**Kick-off: AC servo motor with holding brake and encoder**

We sell 200 V servo drives to builders of packaging machines and small machining centres. They want a matching motor for slow, heavily loaded feed axes, many of them vertical. We need an AC servo motor of 0.6 kW at 1000 rpm, with a holding brake and an incremental encoder inside. Plan for 6,000 a year. It is a middle-priced product: cost matters, but a dropped axis costs us the customer.

**Duty**
- 5.68 N m continuous at 5.7 A, 14.1 N m peak at 13.9 A, up to 2000 rpm.
- 490 N across the shaft at its tip, and 98 N along it toward the motor.
- No lost motion at the shaft beyond one encoder pulse. Cogging below 1% of rated torque.
- The brake closes when power fails and holds at least twice the rated torque throughout its life. It must open on 90 V DC less 10%, with the motor hot.
- 8,192 pulses a turn plus index, from 5 V line drivers. The drive must know the pole position before the brake opens. We can adapt its firmware.

**Fit**
- Flange 130 mm square, pilot 110 h7 and 6 mm high, four 9 mm holes on a 145 mm circle.
- Plain shaft end 19 h6, 40 mm long, its tip 58 mm ahead of the mounting face.
- Our cable sets need MIL-DTL-5015 size 20 box receptacles: seven pins for power, seventeen for signals.
- At most 220 mm behind the mounting face and 130 mm above the shaft axis, without cable plugs. Elsewhere it stays within the flange's square.
- At most 11 kg.

**Surroundings**
- Bolted to a steel machine face at up to 40 °C, with no forced air.
- Dust and water jets reach the body, which must meet IP65. The shaft opening faces a dry machine interior. A version for oil-splashed gearboxes should follow without new tooling.

---

**What the shaft asks for**

A torque of 5.68 N m at 1000 rpm is 595 W. The side load sits at the tip, 66 mm ahead of the front bearing's middle if that bearing lies level with the mounting face.

First choice: direct drive, or a small 3000 rpm motor with a 3:1 reducer. One encoder pulse is 360 × 60 / 8192 = 2.6 arc minutes. A good small planetary reducer has about 5 arc minutes of play, so it uses up the allowance twice. I drive directly.

The 130 mm flange sets the diameter. A 118 mm stator leaves 6 mm of frame at the flats. With a 78 mm bore and a 50 mm stack, rated torque needs an air-gap shear of 5.68 / (2π × 0.039² × 0.05) = 12 kPa, which is reasonable without a fan.

**Windings and magnets**

I use eight poles and 36 slots. Sixteen NdFeB magnets, 25 × 25 × 4, sit in two rows under a glass band, with 0.5 mm of air left. About 0.8 T over 25 × 50 mm gives 1.0 mWb a pole. With 132 turns a phase and a winding factor of 0.945, the linkage is 0.125 Wb. That makes 1.5 × 4 × 0.125 × √2 = 1.06 N m per ampere: 6.0 N m at 5.7 A and 14.7 at 13.9 A. At 2000 rpm the back-EMF is 128 V between lines, well under the supply.

Thirty-six slots and eight poles cog 72 times a turn, every 5 degrees. Turning one magnet row by 2.5 degrees against the other cancels the main component. I do this with one rotor sheet: its stacking holes stand 1.25 degrees off the poles, and half the pack is stacked face down.

Each phase has 245 g of copper, about 29 m of 1.1 mm wire, or 0.72 ohm hot. Copper loss is 3 × 5.7² × 0.72 = 70 W. It leaves through the grooved frame and the machine face.

**Housing**

A one-piece die-cast housing is tempting. But 98 mm of bore at 1.5 degrees of draft tapers by 5 mm on diameter, and turning that away opens the casting's pores. So the middle is a 6063 extrusion, cut to length and bored, clamped between two A380 castings by four M6 × 140 bolts. The bolts run in extruded channels 7 mm wide, because 120 mm spigots do the centring. Notched frame corners leave room for the mounting screws.

The frame is shrunk on the stator with 0.18 mm of interference. The fit loses 0.00135 mm a kelvin, so it lasts to about 150 °C. At 110 °C it still presses with 2.4 MPa: 2.4 × π × 118 × 50 × 0.12 × 0.059 = 315 N m, against 14.1.

**Bearings and shaft**

A 6206 in front locates the shaft. A 6204 behind slides in its seat, since an aluminium housing outgrows a steel shaft by about 0.1 mm over 145 mm and 60 K. The tip load puts 490 × 210.5 / 144.5 = 714 N on the front bearing, a small part of its 19.5 kN rating. A wave washer preloads the pair with 125 to 150 N, more than the 98 N thrust, so a level shaft stays seated. With the shaft up, the rotor's weight of almost 30 N can take up the rest, and the shaft then shifts by the front bearing's axial play; a stronger washer must be picked before release.

The C45 shaft is weakest at the step to 19 mm: 490 × 40 / 673 = 29 MPa in bending, with 10 MPa of torsion at peak torque. Tripling both for the sharp corner gives 103 MPa combined, against a fatigue strength of about 250 MPa.

**A brake that fits ahead of the bearing**

The brake pack is 40 mm long. Behind the rear bearing, it would push the code disc from 20 to 60 mm beyond that bearing and magnify its run-out. I put it ahead, inside the rear bracket.

Six springs of 90 N clamp a lined disc at a mean radius of 41.6 mm. Two faces hold 2 × 0.35 × 540 × 0.0416 = 15.7 N m. At a friction value of 0.28 they hold 12.6, and at a worn gap of 0.38 mm, where the springs have relaxed, 12.1.

Opening it is the harder case. The coil has 4,000 turns and 550 ohm. At 120 °C and 81 V it gives 423 ampere-turns. Across the new 0.2 mm gap the 4.8 mm armature saturates first: π × 58 × 4.8 mm² at 1.6 T carries 1.4 mWb, which pulls with about 900 N. At 0.38 mm the flux is 1.2 mWb and the pull about 670 N before leakage, against some 520 N of spring. That gap is the wear limit.

**8,192 pulses from 2,048 lines**

At a track radius of 25.5 mm, 8,192 lines would lie 0.020 mm apart. A 1 degree beam crossing 1.4 mm to the cells blurs by 0.024 mm and washes them out. So the glass disc has 2,048 lines at 0.078 mm, and the chip interpolates fourfold. The disc also carries pole tracks. The three output channels are to send these for 0.24 s after power-up, while the brake is still shut. The line drivers and the switching for this aren't on the modelled board yet.

One moulded carrier holds lamp and board on either side of the disc and centres on the bracket's hub. A shim under the disc's hub sets the 0.5 mm reading gap.

**Making 6,000 a year**

Flange, bracket, encoder base, cover and connector box are die-cast with draft, and machined only on seats, sealing faces and holes. Sheets are stamped: 600,000 a year each for stator and rotor repay progressive and compound dies. The brake hub is sintered, because its spline comes straight from the press. Brake body and shaft are turned, bobbin and carrier moulded. Bearings, receptacles, magnets, code disc and sensor are bought.

**Leads and seals**

Phase and brake leads rise through one window in the frame into the connector box, where spare length lets the receptacle lift out. The brake leads have their own plug under an access plate. The earth lug sits on a bare milled seat. O-rings seal the spigots and the encoder base; flat gaskets seal cover, box, plate and receptacles. A lip seal behind the rear bearing keeps brake dust and grease from the encoder.

**Assembly and service**

The brake goes over the rotor's splined hub, then the rear bearing is pressed on. The rotor enters the stator, already on the front flange, between centres. The bracket slides over brake and bearing, and the tie bolts close the body. Then come connector box, encoder and cover. The disc hub is turned to the index while direct current holds the rotor. A loop in the signal leads lets the cover come away far enough to unplug. The price is that the brake is captive: relining it means pulling the rear bearing.

**Check against the brief**

- Continuous torque: 6.0 N m before losses, only 6% over and resting on the assumed 0.8 T; torque with hot magnets and winding temperature at 40 °C to be tested.
- Peak torque: 14.7 N m before saturation; to be tested. Speed: the back-EMF leaves room at 2000 rpm; peak torque at that speed is to be tested.
- Shaft loads: met across the shaft, at 714 N on the front bearing and 103 MPa at the corner. Along it, met with the shaft level, at 98 N against 125 N of preload; open with the shaft up.
- Lost motion: met under power, since the encoder sits on the driven shaft, with no gearing. Missed when the brake alone holds: 0.27 mm of play on each flank of the hub's spline lets the shaft turn by about 1.5 degrees. Before release, the disc must get a connection to the shaft without play, at the hub's key as well as at the spline. So must the armature to the brake body, since 0.3 mm of play on its spacers, at a radius of 48.5 mm, lets it turn by 0.35 degrees; both must still slide freely along the shaft. The model still lacks both of these play-free connections.
- Cogging: estimated at 0.02 N m, or 0.4%; to be tested.
- Brake holding: the springs close it when power fails. 12.1 N m when worn, against 11.4, as long as friction stays at 0.28 or more; the lining is to be tested for that. Springs 6% weak would use up the margin, so they must be set hot and sorted by force.
- Brake opening, hot on 81 V: positive on paper, thin at the wear limit; to be tested.
- Pulses and pole position: the disc and chip provide both; line drivers and start-up switching must be added to the board, then tested together with the drive's firmware.
- Flange, shaft end and receptacles: met, with 130 mm square, pilot 110 h7 × 6, four 9 mm holes on 145; 19 h6 × 40, tip at 58; size 20 with 7 and 17 pins.
- Size: met, 199 mm of 220 behind the face, 114.5 mm of 130 above the axis, otherwise within 130 mm.
- Mass: met, 9.6 kg of 11.
- IP65: to be tested.
- Oil-splash version: not yet met. The flange has a 45 mm seal seat, but the shaft's circlip leaves only 2.5 mm of its straight part free. As drawn, it needs a very slim seal, still to be found and proved. Before the flange's die is cut, the front bearing and its circlip must move back to make room for a stock seal; whether the space ahead of the rotor is enough has to be worked out, and the tip load gets a longer arm.
- Cost: not costed.

There is no temperature sensor, so the winding depends on the drive's overload trip, whose setting must be worked out from the heating test.

design.py (build123d, millimetres) builds the pieces and their assembly, and ends with product, the parts list, where each made piece names the folder of its shop programs. Its other words: bodies: what moves as one, the first standing still; joins: how the copies of a body hold; joints: a tree, each at 0 in the pose drawn; after: joints that move first; stops: copies that meet at the end of a range; springs: their two ends; cables: drawn only; order: each copy with the way it comes from, and how far; show: about six seconds of the product at work; stands: false if it is held, hung or bolted down; mounted: what a wall, door or bench holds; in_place: wound, tied or threaded where it sits; yearly: how many are made in a year; spec: the ratings, loads, sizes and flows of such a product; drives: what moves each axis; tools: tool points with their payload. Part 1 of 3:

FILE: design.py
"""AC servo motor, 0.6 kW at 1000 rpm, with holding brake and incremental encoder.

Pieces on the motor's axis are drawn with z to the rear, y up and x toward the near side.
Names that end in _AT are distances behind the mounting face.
"""
import functools
from math import cos, radians, sin, sqrt, tan

from build123d import *


# Die casting
STOCK, PARTING_STOCK = 0.5, 0.8  # left on machined faces; the gate lies in the stock of the parting face
DRAFT, CORE_DRAFT, SHORT_DRAFT = 1, 1.5, 4
CHAMFER, BLEND = 0.5, 0.8
EDGE_BREAK = 0.3  # on cut edges that a hand meets

# Screws
M3, M4, M6 = 3, 4, 6
CLEAR = {M3: 3.4, M4: 4.5}
PITCH = {M3: 0.5, M4: 0.7, M6: 1}
SINK_D = 9  # countersink for ISO 10642 M4
GASKET_T, GASKET_GAP = 1, 0.8  # flat gaskets, as cut and as squeezed by 20%
WASHER = {M3: (6.2, 0.6), M4: (7.6, 0.8), M6: (9.9, 1.6)}  # spring and toothed washers, pressed flat
BARE_DEPTH = 0.3  # of the spot faces that carry the earth; they are masked from the paint

# Section that flange, frame and bracket share
SQUARE, FLAT = 130, 80
HALF = AXIS_H = SQUARE / 2
TIE_BOLT = (56.5, 33)
SPIGOT_D, SPIGOT_L, SPIGOT_BORE, SPIGOT_PLAY = 120, 6, 111, 0.07
SEAL_CORD, SEAL_ROOT_D, SEAL_GROOVE_W, SEAL_LAND = 2, 117, 2.7, 1.5  # O-rings are squeezed by 25% and fill 78% of their grooves

# Front flange: IEC 60072 style, pilot 110 h7, four holes on 145
FLANGE_T, EAR_T, EAR_R, EAR_EDGE_R, EAR_BOSS_D = 12, 7, 22, 1.5, 19.5
MOUNT_PCD, MOUNT_D = 145, 9
PILOT_D, PILOT_H, PILOT_BORE = 110, 6, 101
WEB_FRONT, WEB_REAR, RIB_T, RIB_REAR = -1.5, 3, 3.5, 10
FLANGE_BORE, RIM_POCKET_D, RIM_POCKET_ACROSS, RIM_POCKET_DEPTH, TIE_BOSS = 113, 122, 125.5, 8, 5.5
NOSE_D, NOSE_FRONT, NOSE_REAR, SEAL_SEAT_D = 72, -4.5, 22.5, 45  # seat for an optional 30 x 45 lip seal
FRONT_BEARING, FRONT_RELIEF = (30, 62, 16), (55, 0.8)  # 6206
BORE_CLIP_T, BORE_CLIP_GROOVE_D, BORE_CLIP_GROOVE_W = 2, 65, 2.15  # DIN 472 62 x 2
BEARING_SHIM_BORE, SHIM_T, SHIM_PLAY = 50, 0.5, 0.1  # DIN 988, picked so that the circlip leaves the bearing no end play
BORE_CLIP_END = FRONT_BEARING[2] + SHIM_T + BORE_CLIP_T

# Frame
FRAME_AT, FRAME_L, FRAME_RAW_BORE = FLANGE_T, 98, 117
BOLT_CHANNEL_D = 7  # ISO 273 coarse for M6, since the channels stay as extruded and the spigots do the centring
GROOVES, GROOVE_PITCH, GROOVE_W, GROOVE_DEPTH, TOP_GROOVES = 12, 6.2, 3.2, 2.5, (30.5, 36.3)
SERRATIONS, SERRATION_PITCH, SERRATION_W, SERRATION_DEPTH = 7, 1.55, 1.1, 0.5
WINDOW_AT, WINDOW_L, WINDOW_W, WINDOW_R = 93, 18, 20, 4.5  # lead window
LABEL_AT, LABEL_L, LABEL_W, LABEL_T = 29.5, 19, 33, 0.3

# Rear bracket
BRACKET_AT, BRACKET_L, BRACKET_PLATE_T = FRAME_AT + FRAME_L, 42, 5
DRUM_D, DRUM_EDGE_R, PLATE_CORNER_R, PLATE_EDGE_R = 117, 4, 2, 1.2
FINS, FIN_FIRST, FIN_PITCH, FIN_T, FIN_TIP_D, FIN_END_R, FIN_EDGE_R = 10, 26, 7.2, 3.3, 128, 8, 0.8
BOSS_L, BOSS_ROOT, BOSS_CHIN = 31, 40, 27.5
TOWER_W, TOWER_TOP = 42, 65.7
POCKET, POCKET_FLOOR, POCKET_GUTTER, SCREW_BOSS_D, LEAD_SLOT, LEAD_SLOT_Z = (36, 35), 58, 55, 6, (16, 13), 14.5
LEAD_CHANNEL = (10, 56.5)  # width and height over the axis: the brake's plug passes here
BOSS_HOLE_D = 8.7  # cored, and 7 across under the bolt's head
BRAKE_SEAT, REGISTER_L, WALL_RELIEF = 35, 4, (80, 99, 2)
HUB_D, HUB_END, HUB_LIP_T, HUB_LIP_D = 55, 56, 4.2, 20
REAR_BEARING, SHAFT_SEAL = (20, 47, 14), (18, 24, 3)  # a sealed 6204, and a lip seal that keeps its grease and the brake's dust from the encoder
WAVES, WAVE_WASHER = 4, (39, 46, 0.5)  # pressed from 3.3 to 2.3, it preloads both bearings with 125 to 150 N
ACCESS_AT, ACCESS_L, ACCESS_T, ACCESS_R, ACCESS_HOLES = 132, 41, 1.2, 3, (31.5, 32)
ACCESS_TAP, ACCESS_OPENING = 6.5, (21, 34)

# Encoder base and cover
BASE_AT, BASE_T, PAD_D, PAD_H = BRACKET_AT + BRACKET_L, 5.2, 84, 2.3
BASE_SCREW_R, BASE_POCKET = 34, (61, 81, 3.5)
FACE_SEAL_D, FACE_SEAL_DEPTH = 85, 1.5  # round all the screw holes that lead inside
COVER_AT, COVER_L, COVER_FLANGE_T, COVER_WALL = BASE_AT + BASE_T + GASKET_GAP, 41, 6, 3
RIM_D, LUG_OUT, LUG_SIDES, COVER_SCREW = 96, 50, (-22, 31), (25.5, 42.5)
COVER_D, COVER_BORE, NECK_W, NECK_TOP, NECK_ROOF, NECK_BLEND = 91, 84.4, 41.5, 65.5, 4.5, 5
NECK_RIB = (12, 58)  # inner corner of the ribs that keep the receptacle's threads blind
COVER_FINS, COVER_FIN_PITCH, COVER_FIN_T, COVER_FIN_END_R = 5, 9, 3.3, 3.5
RIB_ANGLES, RIB_TIP_D, RIB_END_R, RIM_EDGE_R = (38, 47, 56), 95, 1, 0.6

# Receptacles: MIL-DTL-5015 box mount, shell size 20, thread 1 1/4-18 UNEF
POWER_AT, SIGNAL_AT = 79, 177
SHELL_FLANGE, SHELL_FLANGE_T, SHELL_FLANGE_R, SHELL_HOLES, SHELL_HOLE_D = 38, 2.4, 4, 29.4, 3.2
THREAD_D, THREAD_PITCH, THREAD_DEPTH, THREAD_TURNS = 31.75, 25.4 / 18, 0.8, 11
SHELL_H, SHELL_LIP_D, SHELL_BORE, SHELL_TAIL_D, SHELL_TAIL_L, SHELL_SEAT_D = 20.7, 29.4, 26.8, 27.5, 7, 28.5
INSERT_D, INSERT_TOP, PIN_TOP, CUP_L, PLASTIC_FIT = 24, 5.5, 13, 4, 0.04
SIGNAL_PIN_D, SIGNAL_RINGS, POWER_PIN_D, POWER_RING = 1.6, ((8.6, 12), (4.2, 5)), 2.4, 7
SHELL_KEY, POWER_TURN = 90, 180  # the power receptacle's key lies on the near side

# Connector box, drawn with z up and x toward the flange
BOX_L, BOX_W, BOX_H, BOX_WALL, BOX_ROOF, BOX_R = 40, 42, 27.2, 3, 4.5, 3
FOOT_REACH, FOOT_T, DUCT_W, DUCT_R, NICHE_D, NICHE_FLARE, BOX_EDGE_R = 29, 5, 16, 2.2, 8.4, 35, 1.5
TOE_W = 32  # front foot
BOX_SCREWS = [(-22.7, -13.5), (-22.7, 13.5), (24, -11.5), (24, 11.5)]
SHELL_TAP, BOX_TAP, BOX_COLUMN, BOX_SPOT_D = 5, 4.4, 12.5, 7
EARTH_AT, EARTH_TURN, EARTH_SEAT_W, EARTH_SEAT_L = 68, 240, 10, 8  # the lug's bare seat on the frame, between its centres

# Stator: 36 slots, 8 poles, lap winding over four slots
LAMINATION_T, LAMINATIONS, STACK_AT = 0.5, 100, 31
STACK_L = LAMINATION_T * LAMINATIONS
# The frame is shrunk on at 180 C. The fit loses 0.00135 a kelvin: at 110 C it still presses with 2.4 MPa and holds 300 N m
STATOR_D, STATOR_FIT, STATOR_BORE = 118, 0.18, 78
SLOTS, TOOTH_W, SLOT_MOUTH, SLOT_LIP, SLOT_BOTTOM, SLOT_R = 36, 3.6, 2, 40, 52.5, 2.5
SLOT_ANGLE = 360 / SLOTS
LINER_T, LINER_L, WEDGE_T = 0.25, STACK_L + 4, 1.7  # the liner's legs lap the wedge: 2 of creepage from wire to tooth
SEPARATOR_R, SEPARATOR_H, LACING_T = 46.4, 1.6, 1
COIL_SPAN, LAYERS, COIL_STRAIGHT, COIL_SLANT, COIL_NOSE = 4, ((41.8, 46.3), (46.9, 51.2)), 3, 11, 4
PHASES = {"U": (80, (0, 4, 8), 43), "V": (90, (0, 4, 5), 49.3), "W": (100, (0, 1, 5), 46.3)}  # first coil's angle, coils in each nine slots, radius of the links

# Rotor
POLES, CORE_D, MAGNET_SEAT, MAGNET_W, MAGNET_T, MAGNET_L, BAND_T = 8, 75, 34.2, 25, 4, STACK_L / 2, 0.3
SKEW = 2.5  # between its halves: half a period of the cogging, which falls to 0.4% of the rated torque
STACKING_PIN_D, STACKING_PIN_R = 6, 24
BALANCE_D, BALANCE_T, CORE_FIT = 74, 3, 0.08

# Shaft: end 19 h6 x 40 without key
TIP, END_D, END_L, NECK_D, COLLAR_D, CORE_SEAT_D, RUN_D, HUB_SEAT_D, REAR_RUN_D, STUB_D = 58, 19, 40, 29.8, 38, 32, 31.5, 28, 26, 10
BEARING_FIT, SLIP_FIT = 0.01, 0.02
SHAFT_CLIP_T, SHAFT_CLIP_DEPTH, CLIP_GROOVE_W = 1.5, 0.7, 1.6  # DIN 471 30 x 1.5 and 28 x 1.5
KEY_W, KEY_H, KEY_L, KEY_DEPTH, HUB_KEY_DEPTH, KEY_FIT = 8, 7, 14, 4, 3.3, 0.03  # DIN 6885 A, in a P9 keyway
BEARING_FLOAT = 0.5  # between the sliding bearing and the brake's back; play, heat and tolerances take 0.42
REAR_BEARING_AT = BRACKET_AT + BRAKE_SEAT + BEARING_FLOAT
TRACK_AT, STUB_AT, STUB_END, STUB_TAP = REAR_BEARING_AT + REAR_BEARING[2] + 1, 166, 174, 9

# Brake: six springs of 90 N on two faces at a mean radius of 41.6 hold 15.7 N m at a friction value of 0.35, and 12.6 at 0.28.
# At 120 C on 81 V the coil pulls with 930 N across the new gap, and still lifts the springs across a worn one of 0.38
BRAKE_D, BRAKE_L, BRAKE_BORE, BRAKE_GAP, BRAKE_PLAY = 106, 27, 40, 0.2, 0.2
BRAKE_AT = BRACKET_AT + BRAKE_SEAT - BRAKE_L
COIL_GROOVE, BOBBIN_D, BOBBIN_L, BOBBIN_WALL, COIL_D = (58, 86, 21), 84, 20, 1.2, 82.6
LEAD_D, LEAD_PITCH, COIL_LEAD_Z, COIL_SLOT = 1.1, 1.4, 5.5, (5, 8)  # the slot is open to the pole face, so the coil drops in with its leads
SLEEVE_X, SLEEVE_W, SLEEVE_H, SLEEVE_WALL, SLEEVE_L = 2.2, 3.8, 2, 0.35, 13  # holds the brake's leads clear of the armature and the spigot joint
SPRINGS, SPRING_PCD, SPRING_D, SPRING_WIRE, SPRING_COILS, SPRING_FREE, SPRING_FITTED, SPRING_POCKET_D = 6, 96, 6.5, 1.2, 8, 23.1, 18, 7
SPRING_FIRST, SPACER_FIRST, SPACERS, BRAKE_PCD, SPACER_D, SPACER_BORE, BRAKE_TAP = 15, 45, 3, 97, 7, 4.3, 8.5
ARMATURE_D, ARMATURE_T, ARMATURE_MOUTH, NOTCH_W = 104, 4.8, 45, 7.3
FIXED_PLATE_D, FIXED_PLATE_T, FIXED_PLATE_BORE, FIXED_PLATE_FLAT = 108, 3.8, 56, (BRAKE_D - BRAKE_PLAY) / 2
DISC_D, DISC_T, LINING_BORE, DISC_CORE_D, DISC_CORE_T, DISC_CORE_SIDES = 89, 4.5, 77, 86, 1.5, 12
ARMATURE_AT = BRAKE_AT - BRAKE_GAP - ARMATURE_T
DISC_AT = ARMATURE_AT - DISC_T
SPLINES, SPLINE_D, SPLINE_ROOT_D, SPLINE_PLAY = 20, 44, 40, 0.15
BRAKE_HUB_AT, BRAKE_HUB_L, HUB_NOSE_D, HUB_NOSE_L = 100, 17, 38, 5
PLUG_AT, PLUG_L, PLUG_W, PLUG_H, PLUG_PITCH = 138.5, 7, 6, 5, 2.5

# Encoder: parallel light falls through 2048 lines, 0.078 apart, on a sensor with its own reticle, which makes 8192 pulses of them.
# The beam's 1 degree blurs a line by 0.024, and diffraction needs 7 to wash it out; a shim under the hub sets the gap
CARRIER_AT, CARRIER_L, CARRIER_BORE, CARRIER_WALL, CARRIER_SHELF, SHELF_T, BOARD_SCREW_R = BASE_AT + BASE_T + PAD_H, 22, 58.5, 2.2, 13, 2, 34.5
PEG_D, PEG_H, PEG_HOLE_D, PEG_ANGLE, RIB_DRAFT = 1.6, 1.4, 1.65, 30, 0.6
BOARD_AT, BOARD_D, BOARD_T, BOARD_BORE, BOARD_HOLE_D, BOARD_NOTCH = CARRIER_AT + CARRIER_L, 77, 1.6, 22, 3.2, (7, 33)
SENSOR_W, SENSOR_H, READ_GAP, TRACK_R = 5, 0.9, 0.5, 25.5
LAMP_D, LAMP_L, LAMP_FLANGE_D, LAMP_FLANGE_T, LAMP_PITCH = 4.7, 6.2, 5.4, 0.8, 2.5  # TO-18
CODE_DISC_D, CODE_DISC_BORE, CODE_DISC_T = 56, 20, 1
CODE_DISC_AT = BOARD_AT - SENSOR_H - READ_GAP - CODE_DISC_T
DISC_HUB_AT, DISC_HUB_D, DISC_FLANGE_D, DISC_FLANGE_T, DISC_PILOT_L, DISC_PILOT_PLAY, DISC_WEB, HUB_SHIM_BORE = 167, 20, 26, 2, 2, 0.1, 3, 5
SPANNER_D, SPANNER_PITCH, SPANNER_DEPTH = 2.5, 14.5, 3  # a pin spanner turns and holds the hub through the board, while the index is set
SIGNAL_SOCKET, LAMP_SOCKET, SOCKET_PITCH, SOCKET_DEPTH, SOCKET_H, PLUG_OUT = (9, 24), (2, -22), 2, 7.6, 5.5, 2.5  # poles and height on the board
LUG_T, LUG_TONGUE, LUG_REACH, LUG_BARREL_D = 0.8, 7, 11.8, 3.4  # ring terminal R1.25-4


def polar(r, angle):
    return r * cos(radians(angle)), r * sin(radians(angle))


def turned(point, angle):
    c, s = polar(1, angle)
    return point[0] * c - point[1] * s, point[0] * s + point[1] * c


def pinwheel(point):
    return [turned(point, angle) for angle in range(0, 360, 90)]


def corners(length, width):
    return [(x * length / 2, y * width / 2) for x, y in ((1, 1), (-1, 1), (-1, -1), (1, -1))]


def both_sides(half):
    return half + [(u, -v, *radius) for u, v, *radius in reversed(half)]


def lean(depth, draft=DRAFT):
    return depth * tan(radians(draft))


def level(z):
    return Plane.XY.offset(z)


def upright(y, z=0):
    """A plane that looks up, at height y over the axis."""
    return Plane((0, y, z), x_dir=(1, 0, 0), z_dir=(0, 1, 0))


def figure(points, plane=Plane.XY):
    """A polygon through (u, v) or (u, v, corner radius)."""
    bends = []
    for before, corner, after in zip([points[-1], *points], points, [*points[1:], points[0]]):
        at = Vector(corner[:2])
        back, on = (Vector(before[:2]) - at).normalized(), (Vector(after[:2]) - at).normalized()
        half, radius = radians(back.get_angle(on)) / 2, sum(corner[2:])
        bends.append([at + back * (radius / tan(half)), at + (back + on).normalized() * (radius / sin(half) - radius), at + on * (radius / tan(half))] if radius else [at])
    edges = [Edge.make_three_point_arc(*bend) for bend in bends if len(bend) == 3]
    edges += [Edge.make_line(one[-1], other[0]) for one, other in zip(bends, [*bends[1:], bends[0]]) if (one[-1] - other[0]).length > 1e-6]
    face = Face(Wire.combine(edges)[0])
    return plane * (face if face.normal_at().Z > 0 else -face)


def section(points):
    """Half a round piece's section, through (diameter, z) or (diameter, z, corner radius)."""
    return figure([(p[0] / 2, *p[1:]) for p in points], Plane.XZ)


def band(inner, outer, start, end):
    return section([(inner, start), (outer, start), (outer, end), (inner, end)])


def rounded(length, width, radius, plane=Plane.XY, centre=(0, 0)):
    return figure([(centre[0] + u, centre[1] + v, radius) for u, v in corners(length, width)], plane)


def bores(places, diameter, plane=Plane.XY):
    with BuildSketch(plane) as sketch:
        with Locations(*places):
            Circle(diameter / 2)
    return sketch.sketch


def blade(root, tip, offset, thickness, plane, angle=0):
    """A fin's section, round at both ends."""
    with BuildSketch(plane) as sketch:
        with Locations(turned(((root + tip) / 2, offset), angle)):
            SlotOverall(tip - root, thickness, rotation=angle)
    return sketch.sketch.face()


def fin(drum, tip, offset, thickness, start, end, end_r):
    """A fin along x, with rounded edges that run on round its far end, and a blend into the drum that fades out before it."""
    def rise(v):
        return sqrt((drum / 2 - 0.1) ** 2 - v ** 2)

    def foot(way):
        flank, toe = offset + way * thickness / 2, offset + way * (thickness / 2 + 2 * BLEND)
        return [(root, toe), (rise(toe), toe), (rise(flank), flank, BLEND), (tip, flank)][::-way]

    root = min(rise(abs(offset) + thickness) - 4, tip - end_r - 3)
    with BuildPart() as blend:
        extrude(figure(foot(-1) + foot(1), level(start)), amount=end - start, taper=DRAFT)
        revolve(section([(0, 0), (drum + 4, 0), (drum + 4, end - 9), (drum - 4, end - 2), (0, end - 2)]), mode=Mode.INTERSECT)
    with BuildPart() as piece:
        extrude(figure([(u, offset + v) for u, v in both_sides([(tip, thickness / 2), (root, thickness / 2)])], level(start)), amount=end - start, taper=DRAFT)
        fillet(piece.edges().group_by(Axis.Z)[-1].sort_by(Axis.X)[-1], end_r)
        fillet([e for e in piece.edges() if abs(e.center().Y - offset) > 0.5 and e.center().X > root + 1.5 and e.center().Z > start + 1], FIN_EDGE_R)
        add(blend.part)
    return piece.part


def sectors(inner, outer, rib, start, end):
    """Eight pockets between ribs."""
    with BuildPart() as pocket:
        with BuildSketch(level(start)) as sketch:
            Circle(outer / 2)
            Circle(inner / 2, mode=Mode.SUBTRACT)
            apex = rib / 2 / sin(radians(22.5))
            add(figure([turned((apex + x, y), 22.5) for x, y in ((0, 0), polar(outer, -22.5), polar(outer, 22.5))]), mode=Mode.INTERSECT)
            fillet(sketch.vertices(), 2)
        extrude(amount=end - start, taper=6)
        fillet(pocket.edges().group_by(Axis.Z)[-1], BLEND)
    with BuildPart() as pockets:
        with PolarLocations(0, 8):
            add(pocket.part)
    return pockets.part


def softened(outline, height, draft, radius):
    """A drafted prism whose far edge is rounded."""
    with BuildPart() as prism:
        extrude(outline, amount=height, taper=draft)
        fillet(prism.faces().sort_by(Axis.Z)[-1].edges(), radius)
    return prism.part


def notched_square(plane, corner=1):
    """The square whose corners are notched for the mounting bolts."""
    with BuildSketch(plane) as sketch:
        Circle(HALF)
        Rectangle(SQUARE, FLAT)
        Rectangle(FLAT, SQUARE)
        fillet(sketch.vertices(), corner)
    return sketch.sketch


def spigot_cut(face, way):
    """What is turned off a joint face and its spigot, with the O-ring's groove and a lead-in."""
    d, steps = SPIGOT_D - SPIGOT_PLAY, (0, SEAL_LAND, SEAL_LAND + SEAL_GROOVE_W, SPIGOT_L - CHAMFER, SPIGOT_L, SPIGOT_L + 2)
    root, land, groove, lead, end, past = (face + way * s for s in steps)
    return section([(2 * SQUARE, root), (d, root), (d, land), (SEAL_ROOT_D, land), (SEAL_ROOT_D, groove), (d, groove), (d, lead),
                    (d - 2 * CHAMFER, end), (SPIGOT_BORE - 4, end), (SPIGOT_BORE - 4, past), (2 * SQUARE, past)])


def tap_drill_depth(size, depth):
    """To the drill's point, under a blind thread."""
    return depth + 2 * PITCH[size] + 0.3 * (size - PITCH[size])


def blind_tap(size, depth):
    """A blind tapped hole down from the origin, with its deeper tap drill."""
    core = size - PITCH[size]
    with BuildPart() as hole:
        revolve(section([(0, 0), (size, 0), (size, -depth), (core, -depth), (core, -depth - 2 * PITCH[size]), (0, -tap_drill_depth(size, depth))]))
    return hole.part


def ring(inner, outer, length):
    with BuildPart() as piece:
        revolve(band(inner, outer, 0, length))
    return piece.part


# ---- Housings

MOUNT_HOLES = pinwheel(polar(MOUNT_PCD / 2, 45))
TIE_BOLTS, COVER_SCREWS = pinwheel(TIE_BOLT), pinwheel(COVER_SCREW)
BASE_SCREWS = pinwheel(polar(BASE_SCREW_R, 45))
BRAKE_MOUNTS, BOARD_SCREWS = pinwheel((sum(COIL_GROOVE[:2]) / 4, 0)), [(BOARD_SCREW_R, 0), (-BOARD_SCREW_R, 0)]
SHELL_SCREWS, ACCESS_SCREWS = corners(SHELL_HOLES, SHELL_HOLES), corners(*ACCESS_HOLES)


def flange_back(plane, less):
    """Where the flange has its full thickness: along the flats and round each mounting hole."""
    cheek, radius = FLAT / 2 + 1 - less, EAR_BOSS_D / 2 - less
    boss = [(*turned((MOUNT_PCD / 2 + radius, way * radius), 45), radius - 0.5) for way in (-1, 1)]
    corner = [(HALF + 5, cheek), (cheek + radius * sqrt(2), cheek, 2), *boss, (cheek, cheek + radius * sqrt(2), 2), (cheek, HALF + 5)]
    return figure([(*turned(p, angle), *p[2:]) for angle in range(0, 360, 90) for p in corner], plane)


def rim_pockets(plane):
    """They lighten the rim under the frame's end, between the spigot and the tie bolts."""
    with BuildSketch(plane) as sketch:
        Circle(HALF - 0.6)
        Rectangle(SQUARE, FLAT - 2)
        Rectangle(FLAT - 2, SQUARE)
        Rectangle(RIM_POCKET_ACROSS, RIM_POCKET_ACROSS, mode=Mode.INTERSECT)
        Circle(RIM_POCKET_D / 2, mode=Mode.SUBTRACT)
        with PolarLocations(HALF, 4):
            Rectangle(10, 16, mode=Mode.SUBTRACT)
        with Locations(*pinwheel((TIE_BOLT[0] + TIE_BOSS, TIE_BOLT[1] + TIE_BOSS))):
            Rectangle(4 * TIE_BOSS, 4 * TIE_BOSS, mode=Mode.SUBTRACT)
        fillet(sketch.vertices(), 0.8)
    return sketch.sketch


@functools.cache
def flange_casting():
    parting, rear = -PARTING_STOCK, FLANGE_T + STOCK
    seat, seal = FRONT_BEARING[1] - 2 * STOCK, SEAL_SEAT_D - 2 * STOCK
    relief_d, relief = FRONT_RELIEF
    with BuildPart() as casting:
        loft([flange_back(level(z), lean(z - EAR_T, SHORT_DRAFT)) for z in (EAR_T - 2, rear)], ruled=True)
        extrude(rounded(SQUARE, SQUARE, EAR_R, level(parting)), amount=FLANGE_T + 2, taper=CORE_DRAFT, mode=Mode.INTERSECT)
        add(softened(rounded(SQUARE, SQUARE, EAR_R, level(parting)), EAR_T - parting, CORE_DRAFT, EAR_EDGE_R))
        extrude(bores([(0, 0)], SPIGOT_D + 3 * STOCK, level(rear)), amount=SPIGOT_L, taper=2)
        revolve(section([(0, WEB_REAR), (FLANGE_BORE - 1, WEB_REAR, 1), (FLANGE_BORE, rear + SPIGOT_L), (0, rear + SPIGOT_L)]), mode=Mode.SUBTRACT)
        # Pilot, web and bearing nose
        revolve(section([(0, WEB_REAR), (0, NOSE_FRONT), (NOSE_D - 1, NOSE_FRONT, 1), (NOSE_D, WEB_FRONT, 1), (PILOT_BORE, WEB_FRONT, 1.5), (PILOT_BORE + 1, -PILOT_H - STOCK),
                         (PILOT_D + 2 * STOCK, -PILOT_H - STOCK), (PILOT_D + 3 * STOCK, parting), (PILOT_D + 3 * STOCK, 0), (NOSE_D + 4, 0), (NOSE_D + 4, WEB_REAR)]))
        revolve(section([(0, 0), (NOSE_D + 6, 0), (NOSE_D + 6, WEB_REAR), (NOSE_D, WEB_REAR, 2), (NOSE_D - 1, NOSE_REAR + STOCK), (0, NOSE_REAR + STOCK)]))
        for angle in range(0, 360, 90):
            extrude(blade(NOSE_D / 2 - 3, FLANGE_BORE / 2 + 2, 0, RIB_T, level(WEB_REAR - 1), angle + 30), amount=RIB_REAR - WEB_REAR + 1, taper=3)
            extrude(blade(NOSE_D / 2 - 4, PILOT_BORE / 2 + 3, 0, RIB_T, -level(WEB_FRONT + 0.5), angle + 45), amount=2.5, taper=6)
        revolve(section([(0, NOSE_FRONT), (seal + 0.3, NOSE_FRONT), (seal - 0.4, parting), (seal - 0.3, STOCK - relief), (relief_d - 3 * STOCK, STOCK - relief),
                         (relief_d - 2 * STOCK, STOCK), (seat - 0.9, STOCK, 0.8), (seat + 0.3, NOSE_REAR + STOCK), (0, NOSE_REAR + STOCK)]), mode=Mode.SUBTRACT)
        # Cored holes and pockets
        extrude(bores(MOUNT_HOLES, MOUNT_D - 0.5, -level(rear)), amount=rear - parting, taper=2, mode=Mode.SUBTRACT)
        extrude(bores([(x, -y) for x, y in TIE_BOLTS], M6 - 1.5, -level(rear)), amount=rear - parting, taper=2, mode=Mode.SUBTRACT)
        extrude(rim_pockets(level(rear)), amount=-RIM_POCKET_DEPTH, taper=3, mode=Mode.SUBTRACT)
    return casting.part


# Lead-in of the seal's seat, and the break inside the pilot's rim
SEAL_MOUTH = [(SEAL_SEAT_D + 4 * CHAMFER, NOSE_FRONT - CHAMFER), (SEAL_SEAT_D - 2 * CHAMFER, NOSE_FRONT + 2 * CHAMFER)]
PILOT_MOUTH = [(PILOT_BORE + 1 + 4 * EDGE_BREAK, -PILOT_H - EDGE_BREAK), (PILOT_BORE, CHAMFER + EDGE_BREAK - PILOT_H)]


def make_front_flange():
    seat, groove = FRONT_BEARING[1], BORE_CLIP_END - BORE_CLIP_GROOVE_W
    relief_d, relief = FRONT_RELIEF
    with BuildPart() as flange:
        add(flange_casting())
        revolve(spigot_cut(FLANGE_T, 1), mode=Mode.SUBTRACT)
        revolve(section([(2 * SQUARE, 0), (PILOT_D, 0), (PILOT_D, CHAMFER - PILOT_H), (PILOT_D - 2 * CHAMFER, -PILOT_H), (PILOT_BORE - 4, -PILOT_H), (PILOT_BORE - 4, -PILOT_H - 2),
                         (2 * SQUARE, -PILOT_H - 2)]), mode=Mode.SUBTRACT)
        revolve(section([(0, -PILOT_H), (SEAL_SEAT_D, -PILOT_H), (SEAL_SEAT_D, -relief), (relief_d, -relief), (relief_d, 0), (seat, 0), (seat, groove), (BORE_CLIP_GROOVE_D, groove),
                         (BORE_CLIP_GROOVE_D, BORE_CLIP_END), (seat, BORE_CLIP_END), (seat, NOSE_REAR - CHAMFER), (seat + 2 * CHAMFER, NOSE_REAR), (NOSE_D + 2, NOSE_REAR),
                         (NOSE_D + 2, NOSE_REAR + 2), (0, NOSE_REAR + 2)]), mode=Mode.SUBTRACT)
        for mouth in (SEAL_MOUTH, PILOT_MOUTH):
            revolve(section([(0, mouth[0][1]), *mouth, (0, mouth[1][1])]), mode=Mode.SUBTRACT)
        extrude(bores(MOUNT_HOLES, MOUNT_D), amount=FLANGE_T, mode=Mode.SUBTRACT)
        extrude(bores(TIE_BOLTS, M6), amount=FLANGE_T, mode=Mode.SUBTRACT)
        mounting_face, joint_face = (flange.faces().filter_by(Plane.XY).filter_by_position(Axis.Z, z - 0.1, z + 0.1).sort_by(SortBy.AREA)[-1] for z in (0, FLANGE_T))
        mouths = [edge for face in (mounting_face, joint_face) for edge in face.edges().filter_by(GeomType.CIRCLE) if edge.is_closed and edge.radius < MOUNT_D]
        chamfer([*mounting_face.outer_wire().edges(), *mouths], EDGE_BREAK)
    return flange.part


@functools.cache
def frame_profile():
    """The extruded section: grooved flats, serrated notches and four bolt channels."""
    side = [(k - (GROOVES - 1) / 2) * GROOVE_PITCH for k in range(GROOVES)]
    edge = [way * offset for offset in TOP_GROOVES for way in (1, -1)]
    with BuildSketch() as profile:
        add(notched_square(Plane.XY))
        for angle, offsets in ((0, side), (90, edge), (180, side), (270, edge)):
            with Locations(*[turned((HALF, offset), angle) for offset in offsets]):
                RectangleRounded(2 * GROOVE_DEPTH, GROOVE_W, 0.8, rotation=angle, mode=Mode.SUBTRACT)
        vees = [(HALF - 2 - k * SERRATION_PITCH, FLAT / 2, 90) for k in range(SERRATIONS)]
        vees += [(y, x, 0) for x, y, _ in vees]
        vees += [(*polar(HALF, angle), angle) for angle in (45 + 57.3 * (k - SERRATIONS / 2) * SERRATION_PITCH / HALF for k in range(SERRATIONS + 1))]
        with Locations(*[Location((*turned((x, y), turn), 0), angle + turn) for x, y, angle in vees for turn in range(0, 360, 90)]):
            Polygon((-SERRATION_DEPTH, 0), (SERRATION_DEPTH, -SERRATION_W), (SERRATION_DEPTH, SERRATION_W), align=None, mode=Mode.SUBTRACT)
        Circle(FRAME_RAW_BORE / 2, mode=Mode.SUBTRACT)
        with Locations(*TIE_BOLTS):
            Circle(BOLT_CHANNEL_D / 2, mode=Mode.SUBTRACT)
    return profile.sketch.face()


def make_frame():
    shoulder, mouth = STACK_AT - FRAME_AT, SPIGOT_L + CHAMFER
    with BuildPart() as frame:
        extrude(frame_profile(), amount=FRAME_L, dir=(0, 0, 1))
        # Spigot recesses, and the stator's seat with its shoulder
        revolve(section([(0, 0), (SPIGOT_D + 2 * CHAMFER, 0), (SPIGOT_D, CHAMFER), (SPIGOT_D, mouth), (0, mouth)]), mode=Mode.SUBTRACT)
        revolve(section([(0, shoulder), (STATOR_D, shoulder), (STATOR_D, FRAME_L - mouth - CHAMFER), (STATOR_D + 2 * CHAMFER, FRAME_L - mouth), (SPIGOT_D, FRAME_L - mouth),
                         (SPIGOT_D, FRAME_L - CHAMFER), (SPIGOT_D + 2 * CHAMFER, FRAME_L), (0, FRAME_L)]), mode=Mode.SUBTRACT)
        extrude(rounded(WINDOW_W, WINDOW_L, WINDOW_R, upright(HALF, WINDOW_AT - FRAME_AT)), amount=-10, mode=Mode.SUBTRACT)
        extrude(rounded(WINDOW_W + 2 * CHAMFER, WINDOW_L + 2 * CHAMFER, WINDOW_R + CHAMFER, upright(HALF, WINDOW_AT - FRAME_AT)), amount=-2 * CHAMFER, taper=45, mode=Mode.SUBTRACT)
        with Locations(upright(HALF, POWER_AT - FRAME_AT)):
            with Locations(*[(-y, x) for x, y in BOX_SCREWS]):
                add(blind_tap(M3, BOX_TAP), mode=Mode.SUBTRACT)
        with BuildSketch(upright(HALF, EARTH_AT - FRAME_AT)):
            SlotCenterPoint(polar(EARTH_SEAT_L / 2, EARTH_TURN + 90), (0, 0), EARTH_SEAT_W)
        extrude(amount=-BARE_DEPTH, mode=Mode.SUBTRACT)
        extrude(bores([(0, 0)], M4, upright(HALF, EARTH_AT - FRAME_AT)), amount=-10, mode=Mode.SUBTRACT)
    return frame.part


@functools.cache
def bracket_room():
    """The brake's room and the bearing's bore as cast."""
    seat, bore, lip = BRAKE_SEAT - STOCK, REAR_BEARING[1] - 2 * STOCK, HUB_END - HUB_LIP_T - STOCK
    relief_in, relief_out, relief = WALL_RELIEF
    with BuildPart() as room:
        revolve(Rot(0, 0, 90) * section([(0, -SPIGOT_L - STOCK), (SPIGOT_BORE, -SPIGOT_L - STOCK), (SPIGOT_BORE - 2 * lean(BRAKE_SEAT + 2, CORE_DRAFT), BRAKE_SEAT - REGISTER_L, BLEND),
                         (BRAKE_D - 2 * STOCK, BRAKE_SEAT - REGISTER_L), (BRAKE_D - 3 * STOCK, seat, 0.8), (bore + 0.3, seat), (bore - 0.8, lip, 0.8),
                         (SHAFT_SEAL[1] - 2 * STOCK, lip), (SHAFT_SEAL[1] - 3 * STOCK, lip + SHAFT_SEAL[2]), (HUB_LIP_D - 2 * STOCK, lip + SHAFT_SEAL[2]),
                         (HUB_LIP_D - 3 * STOCK, HUB_END + STOCK), (0, HUB_END + STOCK)]))
        add(sectors(relief_in, relief_out, 6, seat, BRAKE_SEAT + relief))
        width, top = LEAD_CHANNEL
        extrude(rounded(width, 8, 2, level(-SPIGOT_L - STOCK), (0, top - 4)), amount=SPIGOT_L + LEAD_SLOT_Z, taper=DRAFT)
    return room.part


@functools.cache
def bracket_pocket():
    """The pocket under the access plate and its slot to the brake, formed by a slide."""
    top = TOWER_TOP + 2
    with BuildPart() as pocket:
        with BuildSketch(-upright(top, ACCESS_AT - BRACKET_AT)) as mouth:
            Rectangle(*POCKET)
            with Locations(*[(y, x) for x, y in ACCESS_SCREWS]):
                Circle(SCREW_BOSS_D / 2, mode=Mode.SUBTRACT)
            fillet(mouth.vertices(), 1.2)
        extrude(amount=top - POCKET_GUTTER, taper=3)
        # The floor falls away at both sides, as the drum does
        extrude(figure([(-POCKET[0] / 2, POCKET_GUTTER), (POCKET[0] / 2, POCKET_GUTTER), (6, POCKET_FLOOR), (-6, POCKET_FLOOR)]), amount=BRACKET_L, mode=Mode.SUBTRACT)
        extrude(rounded(*LEAD_SLOT, 3, -upright(POCKET_FLOOR, LEAD_SLOT_Z)), amount=6, taper=SHORT_DRAFT)
    return pocket.part


@functools.cache
def bracket_pins():
    with BuildPart() as pins:
        extrude(bores(TIE_BOLTS, BOSS_HOLE_D, level(-PARTING_STOCK)), amount=BOSS_L + PARTING_STOCK, taper=CORE_DRAFT)
    return pins.part


@functools.cache
def bracket_casting():
    parting, rear, root = -PARTING_STOCK, BRACKET_L + STOCK, level(BRACKET_PLATE_T - 1)
    fins = {offset: fin(DRUM_D, sqrt((FIN_TIP_D / 2) ** 2 - offset ** 2), offset, FIN_T, BRACKET_PLATE_T - 1, BRACKET_L - STOCK, FIN_END_R)
            for offset in (FIN_FIRST - k * FIN_PITCH for k in range(FINS))}
    with BuildPart() as boss:
        flank, cheek = HALF - lean(BRACKET_PLATE_T + 2, 2), FLAT / 2 - lean(BRACKET_PLATE_T + 2, 2)
        extrude(figure([(BOSS_ROOT, FIN_FIRST - 4, 2), (flank, BOSS_CHIN, 2), (flank, cheek, 2), (BOSS_ROOT, cheek, 2)], root), amount=BOSS_L - BRACKET_PLATE_T + 1, taper=DRAFT)
        fillet(boss.faces().sort_by(Axis.Z)[-1].edges(), 1.2)
    with BuildPart() as casting:
        add(softened(notched_square(level(parting), PLATE_CORNER_R), BRACKET_PLATE_T - parting, 2, PLATE_EDGE_R))
        revolve(section([(0, -SPIGOT_L - STOCK), (SPIGOT_D + 2 * STOCK, -SPIGOT_L - STOCK), (SPIGOT_D + 3 * STOCK, parting),
                         (SPIGOT_D + 3 * STOCK, BRACKET_PLATE_T), (DRUM_D, BRACKET_PLATE_T, 2), (DRUM_D - 2 * lean(BRACKET_L - BRACKET_PLATE_T), rear, DRUM_EDGE_R), (HUB_D + 3 * STOCK, rear), (HUB_D + 1.6 * STOCK, HUB_END + STOCK), (0, HUB_END + STOCK)]))
        add([Rot(0, 0, angle) * one for angle in range(0, 360, 90) for offset, one in fins.items() if angle != 90 or abs(offset) > TOWER_W / 2])
        with PolarLocations(0, 4):
            add(boss.part)
        tower_top = TOWER_TOP + 0.3 + lean(rear - parting)
        extrude(figure([(-TOWER_W / 2 - 0.6, 45), (TOWER_W / 2 + 0.6, 45), (TOWER_W / 2 + 0.6, tower_top, 1.2), (-TOWER_W / 2 - 0.6, tower_top, 1.2)], level(parting)),
                amount=rear - parting, taper=DRAFT)
        add(bracket_room(), mode=Mode.SUBTRACT)
        add(bracket_pocket(), mode=Mode.SUBTRACT)
        add(bracket_pins(), mode=Mode.SUBTRACT)
    return casting.part


def bracket_bore():
    """(diameter, z) of the brake's register, the sliding bearing's seat and the seal's seat."""
    seat, lip, register = REAR_BEARING[1] + SLIP_FIT, HUB_END - HUB_LIP_T, BRAKE_SEAT - REGISTER_L
    _, seal, width = SHAFT_SEAL
    return [(BRAKE_D + 2 * CHAMFER, register), (BRAKE_D, register + CHAMFER), (BRAKE_D, BRAKE_SEAT), (seat + 2 * CHAMFER, BRAKE_SEAT), (seat, BRAKE_SEAT + CHAMFER), (seat, lip),
            (seal + 2 * CHAMFER, lip), (seal, lip + CHAMFER), (seal, lip + width), (HUB_LIP_D, lip + width), (HUB_LIP_D, HUB_END)]


def make_rear_bracket():
    with BuildPart() as bracket:
        add(bracket_casting())
        revolve(spigot_cut(0, -1), mode=Mode.SUBTRACT)
        revolve(section([(0, BRAKE_SEAT - REGISTER_L), *bracket_bore(), (HUB_D - 2 * CHAMFER, HUB_END), (HUB_D - SPIGOT_PLAY, HUB_END - CHAMFER),
                         (HUB_D - SPIGOT_PLAY, BRACKET_L), (2 * SQUARE, BRACKET_L), (2 * SQUARE, HUB_END + 2), (0, HUB_END + 2)]), mode=Mode.SUBTRACT)
        extrude(rounded(SQUARE, SQUARE, 1, upright(TOWER_TOP)), amount=5, mode=Mode.SUBTRACT)
        with Locations(level(BRACKET_L)):
            with Locations(*BRAKE_MOUNTS):
                CounterSinkHole(CLEAR[M4] / 2, SINK_D / 2, BRACKET_L - BRAKE_SEAT, counter_sink_angle=90)
        extrude(bores(BASE_SCREWS, M4, level(BRACKET_L)), amount=BRAKE_SEAT - BRACKET_L, mode=Mode.SUBTRACT)
        revolve(band(FACE_SEAL_D, FACE_SEAL_D + 2 * SEAL_GROOVE_W, BRACKET_L - FACE_SEAL_DEPTH, BRACKET_L), mode=Mode.SUBTRACT)
        with Locations(upright(TOWER_TOP, ACCESS_AT - BRACKET_AT)):
            with Locations(*[(y, x) for x, y in ACCESS_SCREWS]):
                add(blind_tap(M3, ACCESS_TAP), mode=Mode.SUBTRACT)
    return bracket.part


def cover_outline(plane, less=0):
    """A circle with a pinwheel of lugs, and the neck."""
    near, far = LUG_SIDES
    with BuildSketch(plane) as sketch:
        Circle(RIM_D / 2 - less)
        for angle in range(0, 360, 90):
            with Locations(turned(((near + far) / 2, LUG_OUT / 2), angle)):
                Rectangle(far - near - 2 * less, LUG_OUT - 2 * less, rotation=angle)
        with Locations((0, NECK_TOP / 2)):
            Rectangle(-2 * near - 2 * less, NECK_TOP - 2 * less)
        fillet(sketch.vertices(), 1)
    return sketch.sketch


def keyhole(plane, diameter, width, top, corner):
    """The cover's drum, blended into its neck."""
    with BuildSketch(plane) as sketch:
        Circle(diameter / 2)
        with Locations((0, top / 2)):
            Rectangle(width, top)
        fillet([v for v in sketch.vertices() if 1 < v.Y < top - 1], NECK_BLEND)
        fillet([v for v in sketch.vertices() if v.Y > top - 1], corner)
    return sketch.sketch


def base_bore():
    with BuildPart() as core:
        extrude(bores([(0, 0)], HUB_D - 0.6, level(-PARTING_STOCK)), amount=PARTING_STOCK + BASE_T + PAD_H + STOCK, taper=2.5)
    return core.part


@functools.cache
def base_casting():
    parting = -PARTING_STOCK
    with BuildPart() as casting:
        extrude(cover_outline(level(parting)), amount=BASE_T + STOCK - parting, taper=2)
        extrude(bores([(0, 0)], PAD_D + 3 * STOCK, level(BASE_T + STOCK)), amount=PAD_H, taper=SHORT_DRAFT)
        add(base_bore(), mode=Mode.SUBTRACT)
        add(sectors(*BASE_POCKET[:2], 10, parting, BASE_POCKET[2]), mode=Mode.SUBTRACT)
    return casting.part


def make_encoder_base():
    top = BASE_T + PAD_H
    with BuildPart() as base:
        add(base_casting())
        revolve(section([(0, -2), (2 * SQUARE, -2), (2 * SQUARE, 0), (HUB_D + 4 * CHAMFER, 0), (HUB_D, 2 * CHAMFER), (HUB_D, top),
                         (PAD_D - 2 * CHAMFER, top), (PAD_D, top - CHAMFER), (PAD_D, BASE_T), (2 * SQUARE, BASE_T), (2 * SQUARE, top + 2), (0, top + 2)]), mode=Mode.SUBTRACT)
        extrude(bores(COVER_SCREWS, M4), amount=top, mode=Mode.SUBTRACT)
        extrude(bores(BOARD_SCREWS, M3), amount=top, mode=Mode.SUBTRACT)
        with Locations(level(top)):
            with Locations(*BASE_SCREWS):
                CounterSinkHole(CLEAR[M4] / 2, SINK_D / 2, top, counter_sink_angle=90)
    return base.part


def cover_mouth(plane):
    return keyhole(plane, COVER_BORE, NECK_W - 2 * COVER_WALL + 1, NECK_TOP - NECK_ROOF + 0.5, 2.5)


def neck_ribs(plane):
    side, under = NECK_RIB
    return [rounded(10, 10, 1, plane, (way * (side + 5), under + 5)) for way in (1, -1)]


@functools.cache
def cover_room():
    depth = COVER_L - COVER_WALL + PARTING_STOCK
    with BuildPart() as room:
        extrude(cover_mouth(level(-PARTING_STOCK)), amount=depth, taper=CORE_DRAFT)
        extrude(neck_ribs(level(-PARTING_STOCK)), amount=depth, taper=-CORE_DRAFT, mode=Mode.SUBTRACT)
        fillet([e for e in room.edges(Select.LAST) if e.length > depth and e.center().Y > NECK_RIB[1] - 1 and abs(e.center().X) > NECK_RIB[0] + 3], BLEND)
        fillet(room.faces().sort_by(Axis.Z)[-1].edges(), 0.6)
    return room.part


@functools.cache
def cover_port():
    """The receptacle's hole, formed by a slide."""
    with BuildPart() as port:
        extrude(bores([(0, 0)], SHELL_SEAT_D + 0.8, -upright(NECK_TOP + 2, SIGNAL_AT - COVER_AT)), amount=NECK_TOP - NECK_RIB[1] + 4, taper=3)
    return port.part


@functools.cache
def cover_casting():
    parting, root = -PARTING_STOCK, level(COVER_FLANGE_T - 1)
    top = NECK_TOP + 0.3 + lean(COVER_L - parting)
    fins = [fin(COVER_D, LUG_OUT - 0.5, (k - (COVER_FINS - 1) / 2) * COVER_FIN_PITCH, COVER_FIN_T, COVER_FLANGE_T - 1, COVER_L - STOCK, COVER_FIN_END_R) for k in range(COVER_FINS)]
    rib = softened(blade(COVER_D / 2 - 5, RIB_TIP_D / 2, 0, COVER_FIN_T + 0.3, root), COVER_L - COVER_FLANGE_T + 0.8, DRAFT, RIB_END_R)
    with BuildSketch(level(parting)) as rim:
        add(cover_outline(Plane.XY))
        with Locations((0, LUG_OUT + 20)):
            Rectangle(SQUARE, 40, mode=Mode.SUBTRACT)
    with BuildPart() as casting:
        add(softened(keyhole(level(parting), COVER_D + 0.2, NECK_W, top, 2), COVER_L - parting, DRAFT, 1))
        add(softened(rim.sketch, COVER_FLANGE_T - parting, 2, RIM_EDGE_R))
        add([Rot(0, 0, angle) * one for angle in (0, 180, 270) for one in fins])
        with Locations(*[Rot(0, 0, quarter - angle) for quarter in range(0, 360, 90) for angle in RIB_ANGLES]):
            add(rib)
        add(cover_room(), mode=Mode.SUBTRACT)
        add(cover_port(), mode=Mode.SUBTRACT)
        extrude(bores([(x, -y) for x, y in COVER_SCREWS], CLEAR[M4] - 0.3, -level(COVER_FLANGE_T)), amount=COVER_FLANGE_T - parting, taper=3, mode=Mode.SUBTRACT)
    return casting.part


def make_encoder_cover():
    with BuildPart() as cover:
        add(cover_casting())
        split(bisect_by=Plane.XY)
        split(bisect_by=upright(NECK_TOP), keep=Keep.BOTTOM)
        extrude(bores(COVER_SCREWS, CLEAR[M4]), amount=COVER_FLANGE_T, mode=Mode.SUBTRACT)
        with Locations(upright(NECK_TOP, SIGNAL_AT - COVER_AT)):
            with Locations(*SHELL_SCREWS):
                add(blind_tap(M3, SHELL_TAP), mode=Mode.SUBTRACT)
    return cover.part


def box_foot(plane):
    with BuildSketch(plane) as sketch:
        with Locations(((BOX_L / 2 - FOOT_REACH) / 2, 0)):
            Rectangle(BOX_L / 2 + FOOT_REACH, BOX_W)
        with Locations((FOOT_REACH / 2, 0)):
            Rectangle(FOOT_REACH, TOE_W)
        fillet([v for v in sketch.vertices() if v.X > 0 and abs(v.Y) > BOX_W / 2 - 0.1], BOX_R)
        fillet([v for v in sketch.vertices() if abs(v.X) > FOOT_REACH - 0.1], 1.5)
    return sketch.sketch


def box_mouth(plane, less=0):
    """The room for the leads, with the duct over the frame's window; the corners stay full for the receptacle's screws."""
    end, side, column, duct = BOX_L / 2 - BOX_WALL - less, BOX_W / 2 - BOX_WALL - less, BOX_COLUMN, DUCT_W / 2 - BOX_WALL + 0.5
    corner = [(end, column, 1.5), (column, column, 2.5), (column, side, 1.5)]
    half = [*corner, *[(-x, y, radius) for x, y, radius in reversed(corner)], (-end, duct, 2), (BOX_WALL + less - FOOT_REACH, duct, 2)]
    return figure(half + [(x, -y, radius) for x, y, radius in reversed(half)], plane)


@functools.cache
def box_room():
    with BuildPart() as room:
        extrude(box_mouth(level(-PARTING_STOCK)), amount=BOX_H - BOX_ROOF + PARTING_STOCK, taper=2)
        fillet(room.faces().sort_by(Axis.Z)[-1].edges(), 0.6)
        extrude(bores([(0, 0)], SHELL_SEAT_D + 0.6, level(BOX_H - BOX_ROOF)), amount=BOX_ROOF + STOCK, taper=SHORT_DRAFT)
    return room.part


@functools.cache
def box_casting():
    parting, top = -PARTING_STOCK, BOX_H + STOCK
    (x, y), end, side = BOX_SCREWS[1], BOX_L / 2, BOX_W / 2
    apex = x + NICHE_D / 2 / cos(radians(NICHE_FLARE))
    mouth = (apex + end) / tan(radians(NICHE_FLARE))
    walls = both_sides([(end, side, BOX_R), (-end, side, BOX_R), (-end, y + mouth, DUCT_R), (apex, y, NICHE_D / 2), (-end, y - mouth, DUCT_R)])
    with BuildPart() as casting:
        add(softened(figure(walls, level(parting)), top - parting, DRAFT, BOX_EDGE_R))
        add(softened(rounded(FOOT_REACH, DUCT_W + 0.8, DUCT_R, level(parting), (-FOOT_REACH / 2, 0)), BOX_H - STOCK - parting, DRAFT, BOX_EDGE_R))
        add(softened(box_foot(level(parting)), FOOT_T + BARE_DEPTH - parting, DRAFT, BLEND))
        add(box_room(), mode=Mode.SUBTRACT)
    return casting.part


def make_connector_box():
    with BuildPart() as box:
        add(box_casting())
        split(bisect_by=Plane.XY)
        split(bisect_by=level(BOX_H), keep=Keep.BOTTOM)
        extrude(bores(BOX_SCREWS, CLEAR[M3]), amount=FOOT_T, mode=Mode.SUBTRACT)
        extrude(bores(BOX_SCREWS, BOX_SPOT_D, level(FOOT_T)), amount=BARE_DEPTH, mode=Mode.SUBTRACT)
        with Locations(*[(x, y, BOX_H) for x, y in SHELL_SCREWS]):
            add(blind_tap(M3, SHELL_TAP), mode=Mode.SUBTRACT)
    return box.part


def make_access_plate():
    with BuildPart() as plate:
        extrude(rounded(ACCESS_L, TOWER_W, ACCESS_R), amount=ACCESS_T)
        extrude(bores(ACCESS_SCREWS, CLEAR[M3]), amount=ACCESS_T, mode=Mode.SUBTRACT)
    return plate.part


def make_rating_plate():
    with BuildPart() as plate:
        extrude(rounded(LABEL_L, LABEL_W, 1), amount=LABEL_T)
    return plate.part


def make_box_gasket():
    with BuildPart() as gasket:
        extrude(box_foot(Plane.XY), amount=GASKET_T)
        extrude(box_mouth(Plane.XY, 0.3), amount=GASKET_T, mode=Mode.SUBTRACT)
        extrude(bores(BOX_SCREWS, M3 + 0.2), amount=GASKET_T, mode=Mode.SUBTRACT)
    return gasket.part


def make_access_gasket():
    with BuildPart() as gasket:
        extrude(rounded(ACCESS_L, TOWER_W, ACCESS_R), amount=GASKET_T)
        extrude(rounded(*ACCESS_OPENING, 2), amount=GASKET_T, mode=Mode.SUBTRACT)
        extrude(bores(ACCESS_SCREWS, M3 + 0.2), amount=GASKET_T, mode=Mode.SUBTRACT)
    return gasket.part


def make_cover_gasket():
    with BuildPart() as gasket:
        extrude(cover_outline(Plane.XY, less=0.25), amount=GASKET_T)
        extrude(cover_mouth(Plane.XY), amount=GASKET_T, mode=Mode.SUBTRACT)
        extrude(bores(COVER_SCREWS, M4 + 0.3), amount=GASKET_T, mode=Mode.SUBTRACT)
    return gasket.part


# ---- Stator

def slot_half(r, less=0):
    """Half a slot's width at radius r, between parallel teeth."""
    return r * tan(radians(SLOT_ANGLE / 2)) - (TOOTH_W / 2 + less) / cos(radians(SLOT_ANGLE / 2))


SLOT = both_sides([(STATOR_BORE / 2 - 1, SLOT_MOUTH / 2), (SLOT_LIP, SLOT_MOUTH / 2), (SLOT_LIP, slot_half(SLOT_LIP)), (SLOT_BOTTOM, slot_half(SLOT_BOTTOM), SLOT_R)])

def make_stator_lamination():
    with BuildPart() as lamination:
        with BuildSketch():
            Circle((STATOR_D + STATOR_FIT) / 2)
            Circle(STATOR_BORE / 2, mode=Mode.SUBTRACT)
            with PolarLocations(0, SLOTS):
                add(figure(SLOT), mode=Mode.SUBTRACT)
        extrude(amount=LAMINATION_T)
    return lamination.part


def make_slot_liner():
    """Drawn from the slot's bottom, with its legs toward -x."""
    floor = SLOT_BOTTOM - LINER_T
    outside = both_sides([(SLOT_LIP - SLOT_BOTTOM, slot_half(SLOT_LIP)), (0, slot_half(SLOT_BOTTOM), SLOT_R)])
    inside = both_sides([(SLOT_LIP - 1 - SLOT_BOTTOM, slot_half(SLOT_LIP - 1, LINER_T)), (-LINER_T, slot_half(floor, LINER_T), SLOT_R - LINER_T)])
    with BuildPart() as liner:
        extrude(figure(outside), amount=LINER_L / 2, both=True)
        extrude(figure(inside), amount=LINER_L / 2, both=True, mode=Mode.SUBTRACT)
    return liner.part


def make_slot_separator():
    """A shallow channel between two phases in one slot; its legs lap the liner."""
    tip = SEPARATOR_R + SEPARATOR_H
    outside = both_sides([(SEPARATOR_H, slot_half(tip, LINER_T)), (0, slot_half(SEPARATOR_R, LINER_T), 2 * LINER_T)])
    inside = both_sides([(SEPARATOR_H + 1, slot_half(tip + 1, 2 * LINER_T)), (LINER_T, slot_half(SEPARATOR_R + LINER_T, 2 * LINER_T), LINER_T)])
    with BuildPart() as separator:
        extrude(figure(outside), amount=LINER_L / 2, both=True)
        extrude(figure(inside), amount=LINER_L / 2, both=True, mode=Mode.SUBTRACT)
    return separator.part


WEDGE = both_sides([(x, slot_half(SLOT_LIP + x, LINER_T)) for x in (0, WEDGE_T)])


def make_slot_wedge():
    with BuildPart() as wedge:
        extrude(figure(WEDGE), amount=LINER_L / 2, both=True)
    return wedge.part


COIL_END = STACK_L / 2 + COIL_STRAIGHT + COIL_SLANT + COIL_NOSE


@functools.cache
def lap_coil():
    """Eleven turns drawn as one bundle: one side lies at a slot's mouth, the other at a slot's bottom."""
    leg, nose = STACK_L / 2 + COIL_STRAIGHT, COIL_END - COIL_NOSE
    with BuildPart() as coil:
        for radii, insets, way in zip(LAYERS, ((LINER_T, LINER_T), (2 * LINER_T, 3 * LINER_T)), (-1, 1)):
            side = both_sides([(r, slot_half(r, inset)) for r, inset in zip(radii, insets)])
            swing = way * COIL_SPAN * SLOT_ANGLE / 2
            extrude(figure([turned(p, swing) for p in side]), amount=leg, both=True)
            for end in (-1, 1):
                loft([figure([turned(p, swing * (1 - share)) for p in side], level(end * (leg + share * COIL_SLANT))) for share in (0, 0.5, 1)])
                extrude(figure(side, level(end * nose)), amount=end * COIL_NOSE)
        with Locations(*[(sum(LAYERS[0][1:] + LAYERS[1][:1]) / 2, 0, way * (COIL_END - COIL_NOSE / 2)) for way in (-1, 1)]):
            Box(2, 3.4, COIL_NOSE)
    return coil.part


def make_phase_paper():
    """It lies between the two layers of an end winding, where the phases cross."""
    outside = 2 * LAYERS[1][0]
    return ring(outside - 2 * LINER_T, outside, COIL_END - COIL_NOSE - LINER_L / 2)


def make_lacing():
    return ring(2 * LAYERS[1][1], 2 * (LAYERS[1][1] + LACING_T / 2), LACING_T)


def coil_angles(phase):
    first, pattern, _ = PHASES[phase]
    return [first + (group + k) * SLOT_ANGLE for group in range(0, SLOTS, 9) for k in pattern]


def layer_slots(phase, way):
    """The slots that hold a phase's inner (-1) or outer (1) coil sides."""
    return [round(angle / SLOT_ANGLE + way * COIL_SPAN / 2) % SLOTS for angle in coil_angles(phase)]


MIXED_SLOTS = sorted(slot for phase in PHASES for slot in layer_slots(phase, -1) if slot not in layer_slots(phase, 1))


def phase_winding(phase):
    """Twelve coils, and the sleeved links that put them in series behind the rear end turns."""
    angles, radius = coil_angles(phase), PHASES[phase][2]
    with BuildPart() as winding:
        with Locations(*[Rot(0, 0, angle) for angle in angles]):
            add(lap_coil())
        extrude(bores([polar(radius, angle) for angle in angles], 1.4, level(COIL_END - 1)), amount=2.5)
        revolve(rounded(1.8, 1.6, 0.5, Plane.XZ.rotated((0, 0, angles[0] - 1.5)), (radius, COIL_END + 1.6)), revolution_arc=angles[-1] - angles[0] + 3)
    return winding.part


def make_winding_u():
    return phase_winding("U")


def make_winding_v():
    return phase_winding("V")


def make_winding_w():
    return phase_winding("W")


# ---- Rotor

ROTOR_AT, ROTOR_END = STACK_AT - BALANCE_T, STACK_AT + STACK_L + BALANCE_T
KEY_AT, HUB_CLIP_AT = BRAKE_HUB_AT + BRAKE_HUB_L / 2, BRAKE_HUB_AT + BRAKE_HUB_L
FRONT_SEAT_D, REAR_SEAT_D = FRONT_BEARING[0] + BEARING_FIT, REAR_BEARING[0] + BEARING_FIT
CENTRE_D = 5  # 60 degree centre holes at both ends
CENTRE_L = CENTRE_D / 2 / tan(radians(30))


def shaft_outline():
    """(diameter, z) from the tip to the stub's end."""
    core, hub, track, stub = CORE_SEAT_D + CORE_FIT, HUB_SEAT_D - SLIP_FIT, SHAFT_SEAL[0], STUB_D - SLIP_FIT
    shoulder, collar = END_L - TIP, FRONT_BEARING[2]
    return [(END_D - 2, -TIP), (END_D, 1 - TIP), (END_D, shoulder), (NECK_D - 2, shoulder), (NECK_D, shoulder + 1), (NECK_D, -CLIP_GROOVE_W - 1.5),
            (FRONT_SEAT_D, -CLIP_GROOVE_W - 1), (FRONT_SEAT_D, collar), (COLLAR_D - 1, collar), (COLLAR_D, collar + CHAMFER), (COLLAR_D, ROTOR_AT), (core, ROTOR_AT),
            (core, ROTOR_END), (RUN_D, ROTOR_END + 1.5), (RUN_D, BRAKE_HUB_AT), (hub, BRAKE_HUB_AT), (hub, HUB_CLIP_AT + 4), (REAR_RUN_D, HUB_CLIP_AT + 6),
            (REAR_RUN_D, REAR_BEARING_AT), (REAR_SEAT_D, REAR_BEARING_AT), (REAR_SEAT_D, TRACK_AT - 1), (REAR_SEAT_D - 1, TRACK_AT), (track, TRACK_AT),
            (track, STUB_AT - 1.5), (track - 1.5, STUB_AT), (stub, STUB_AT), (stub, STUB_END - CHAMFER), (stub - 1, STUB_END)]
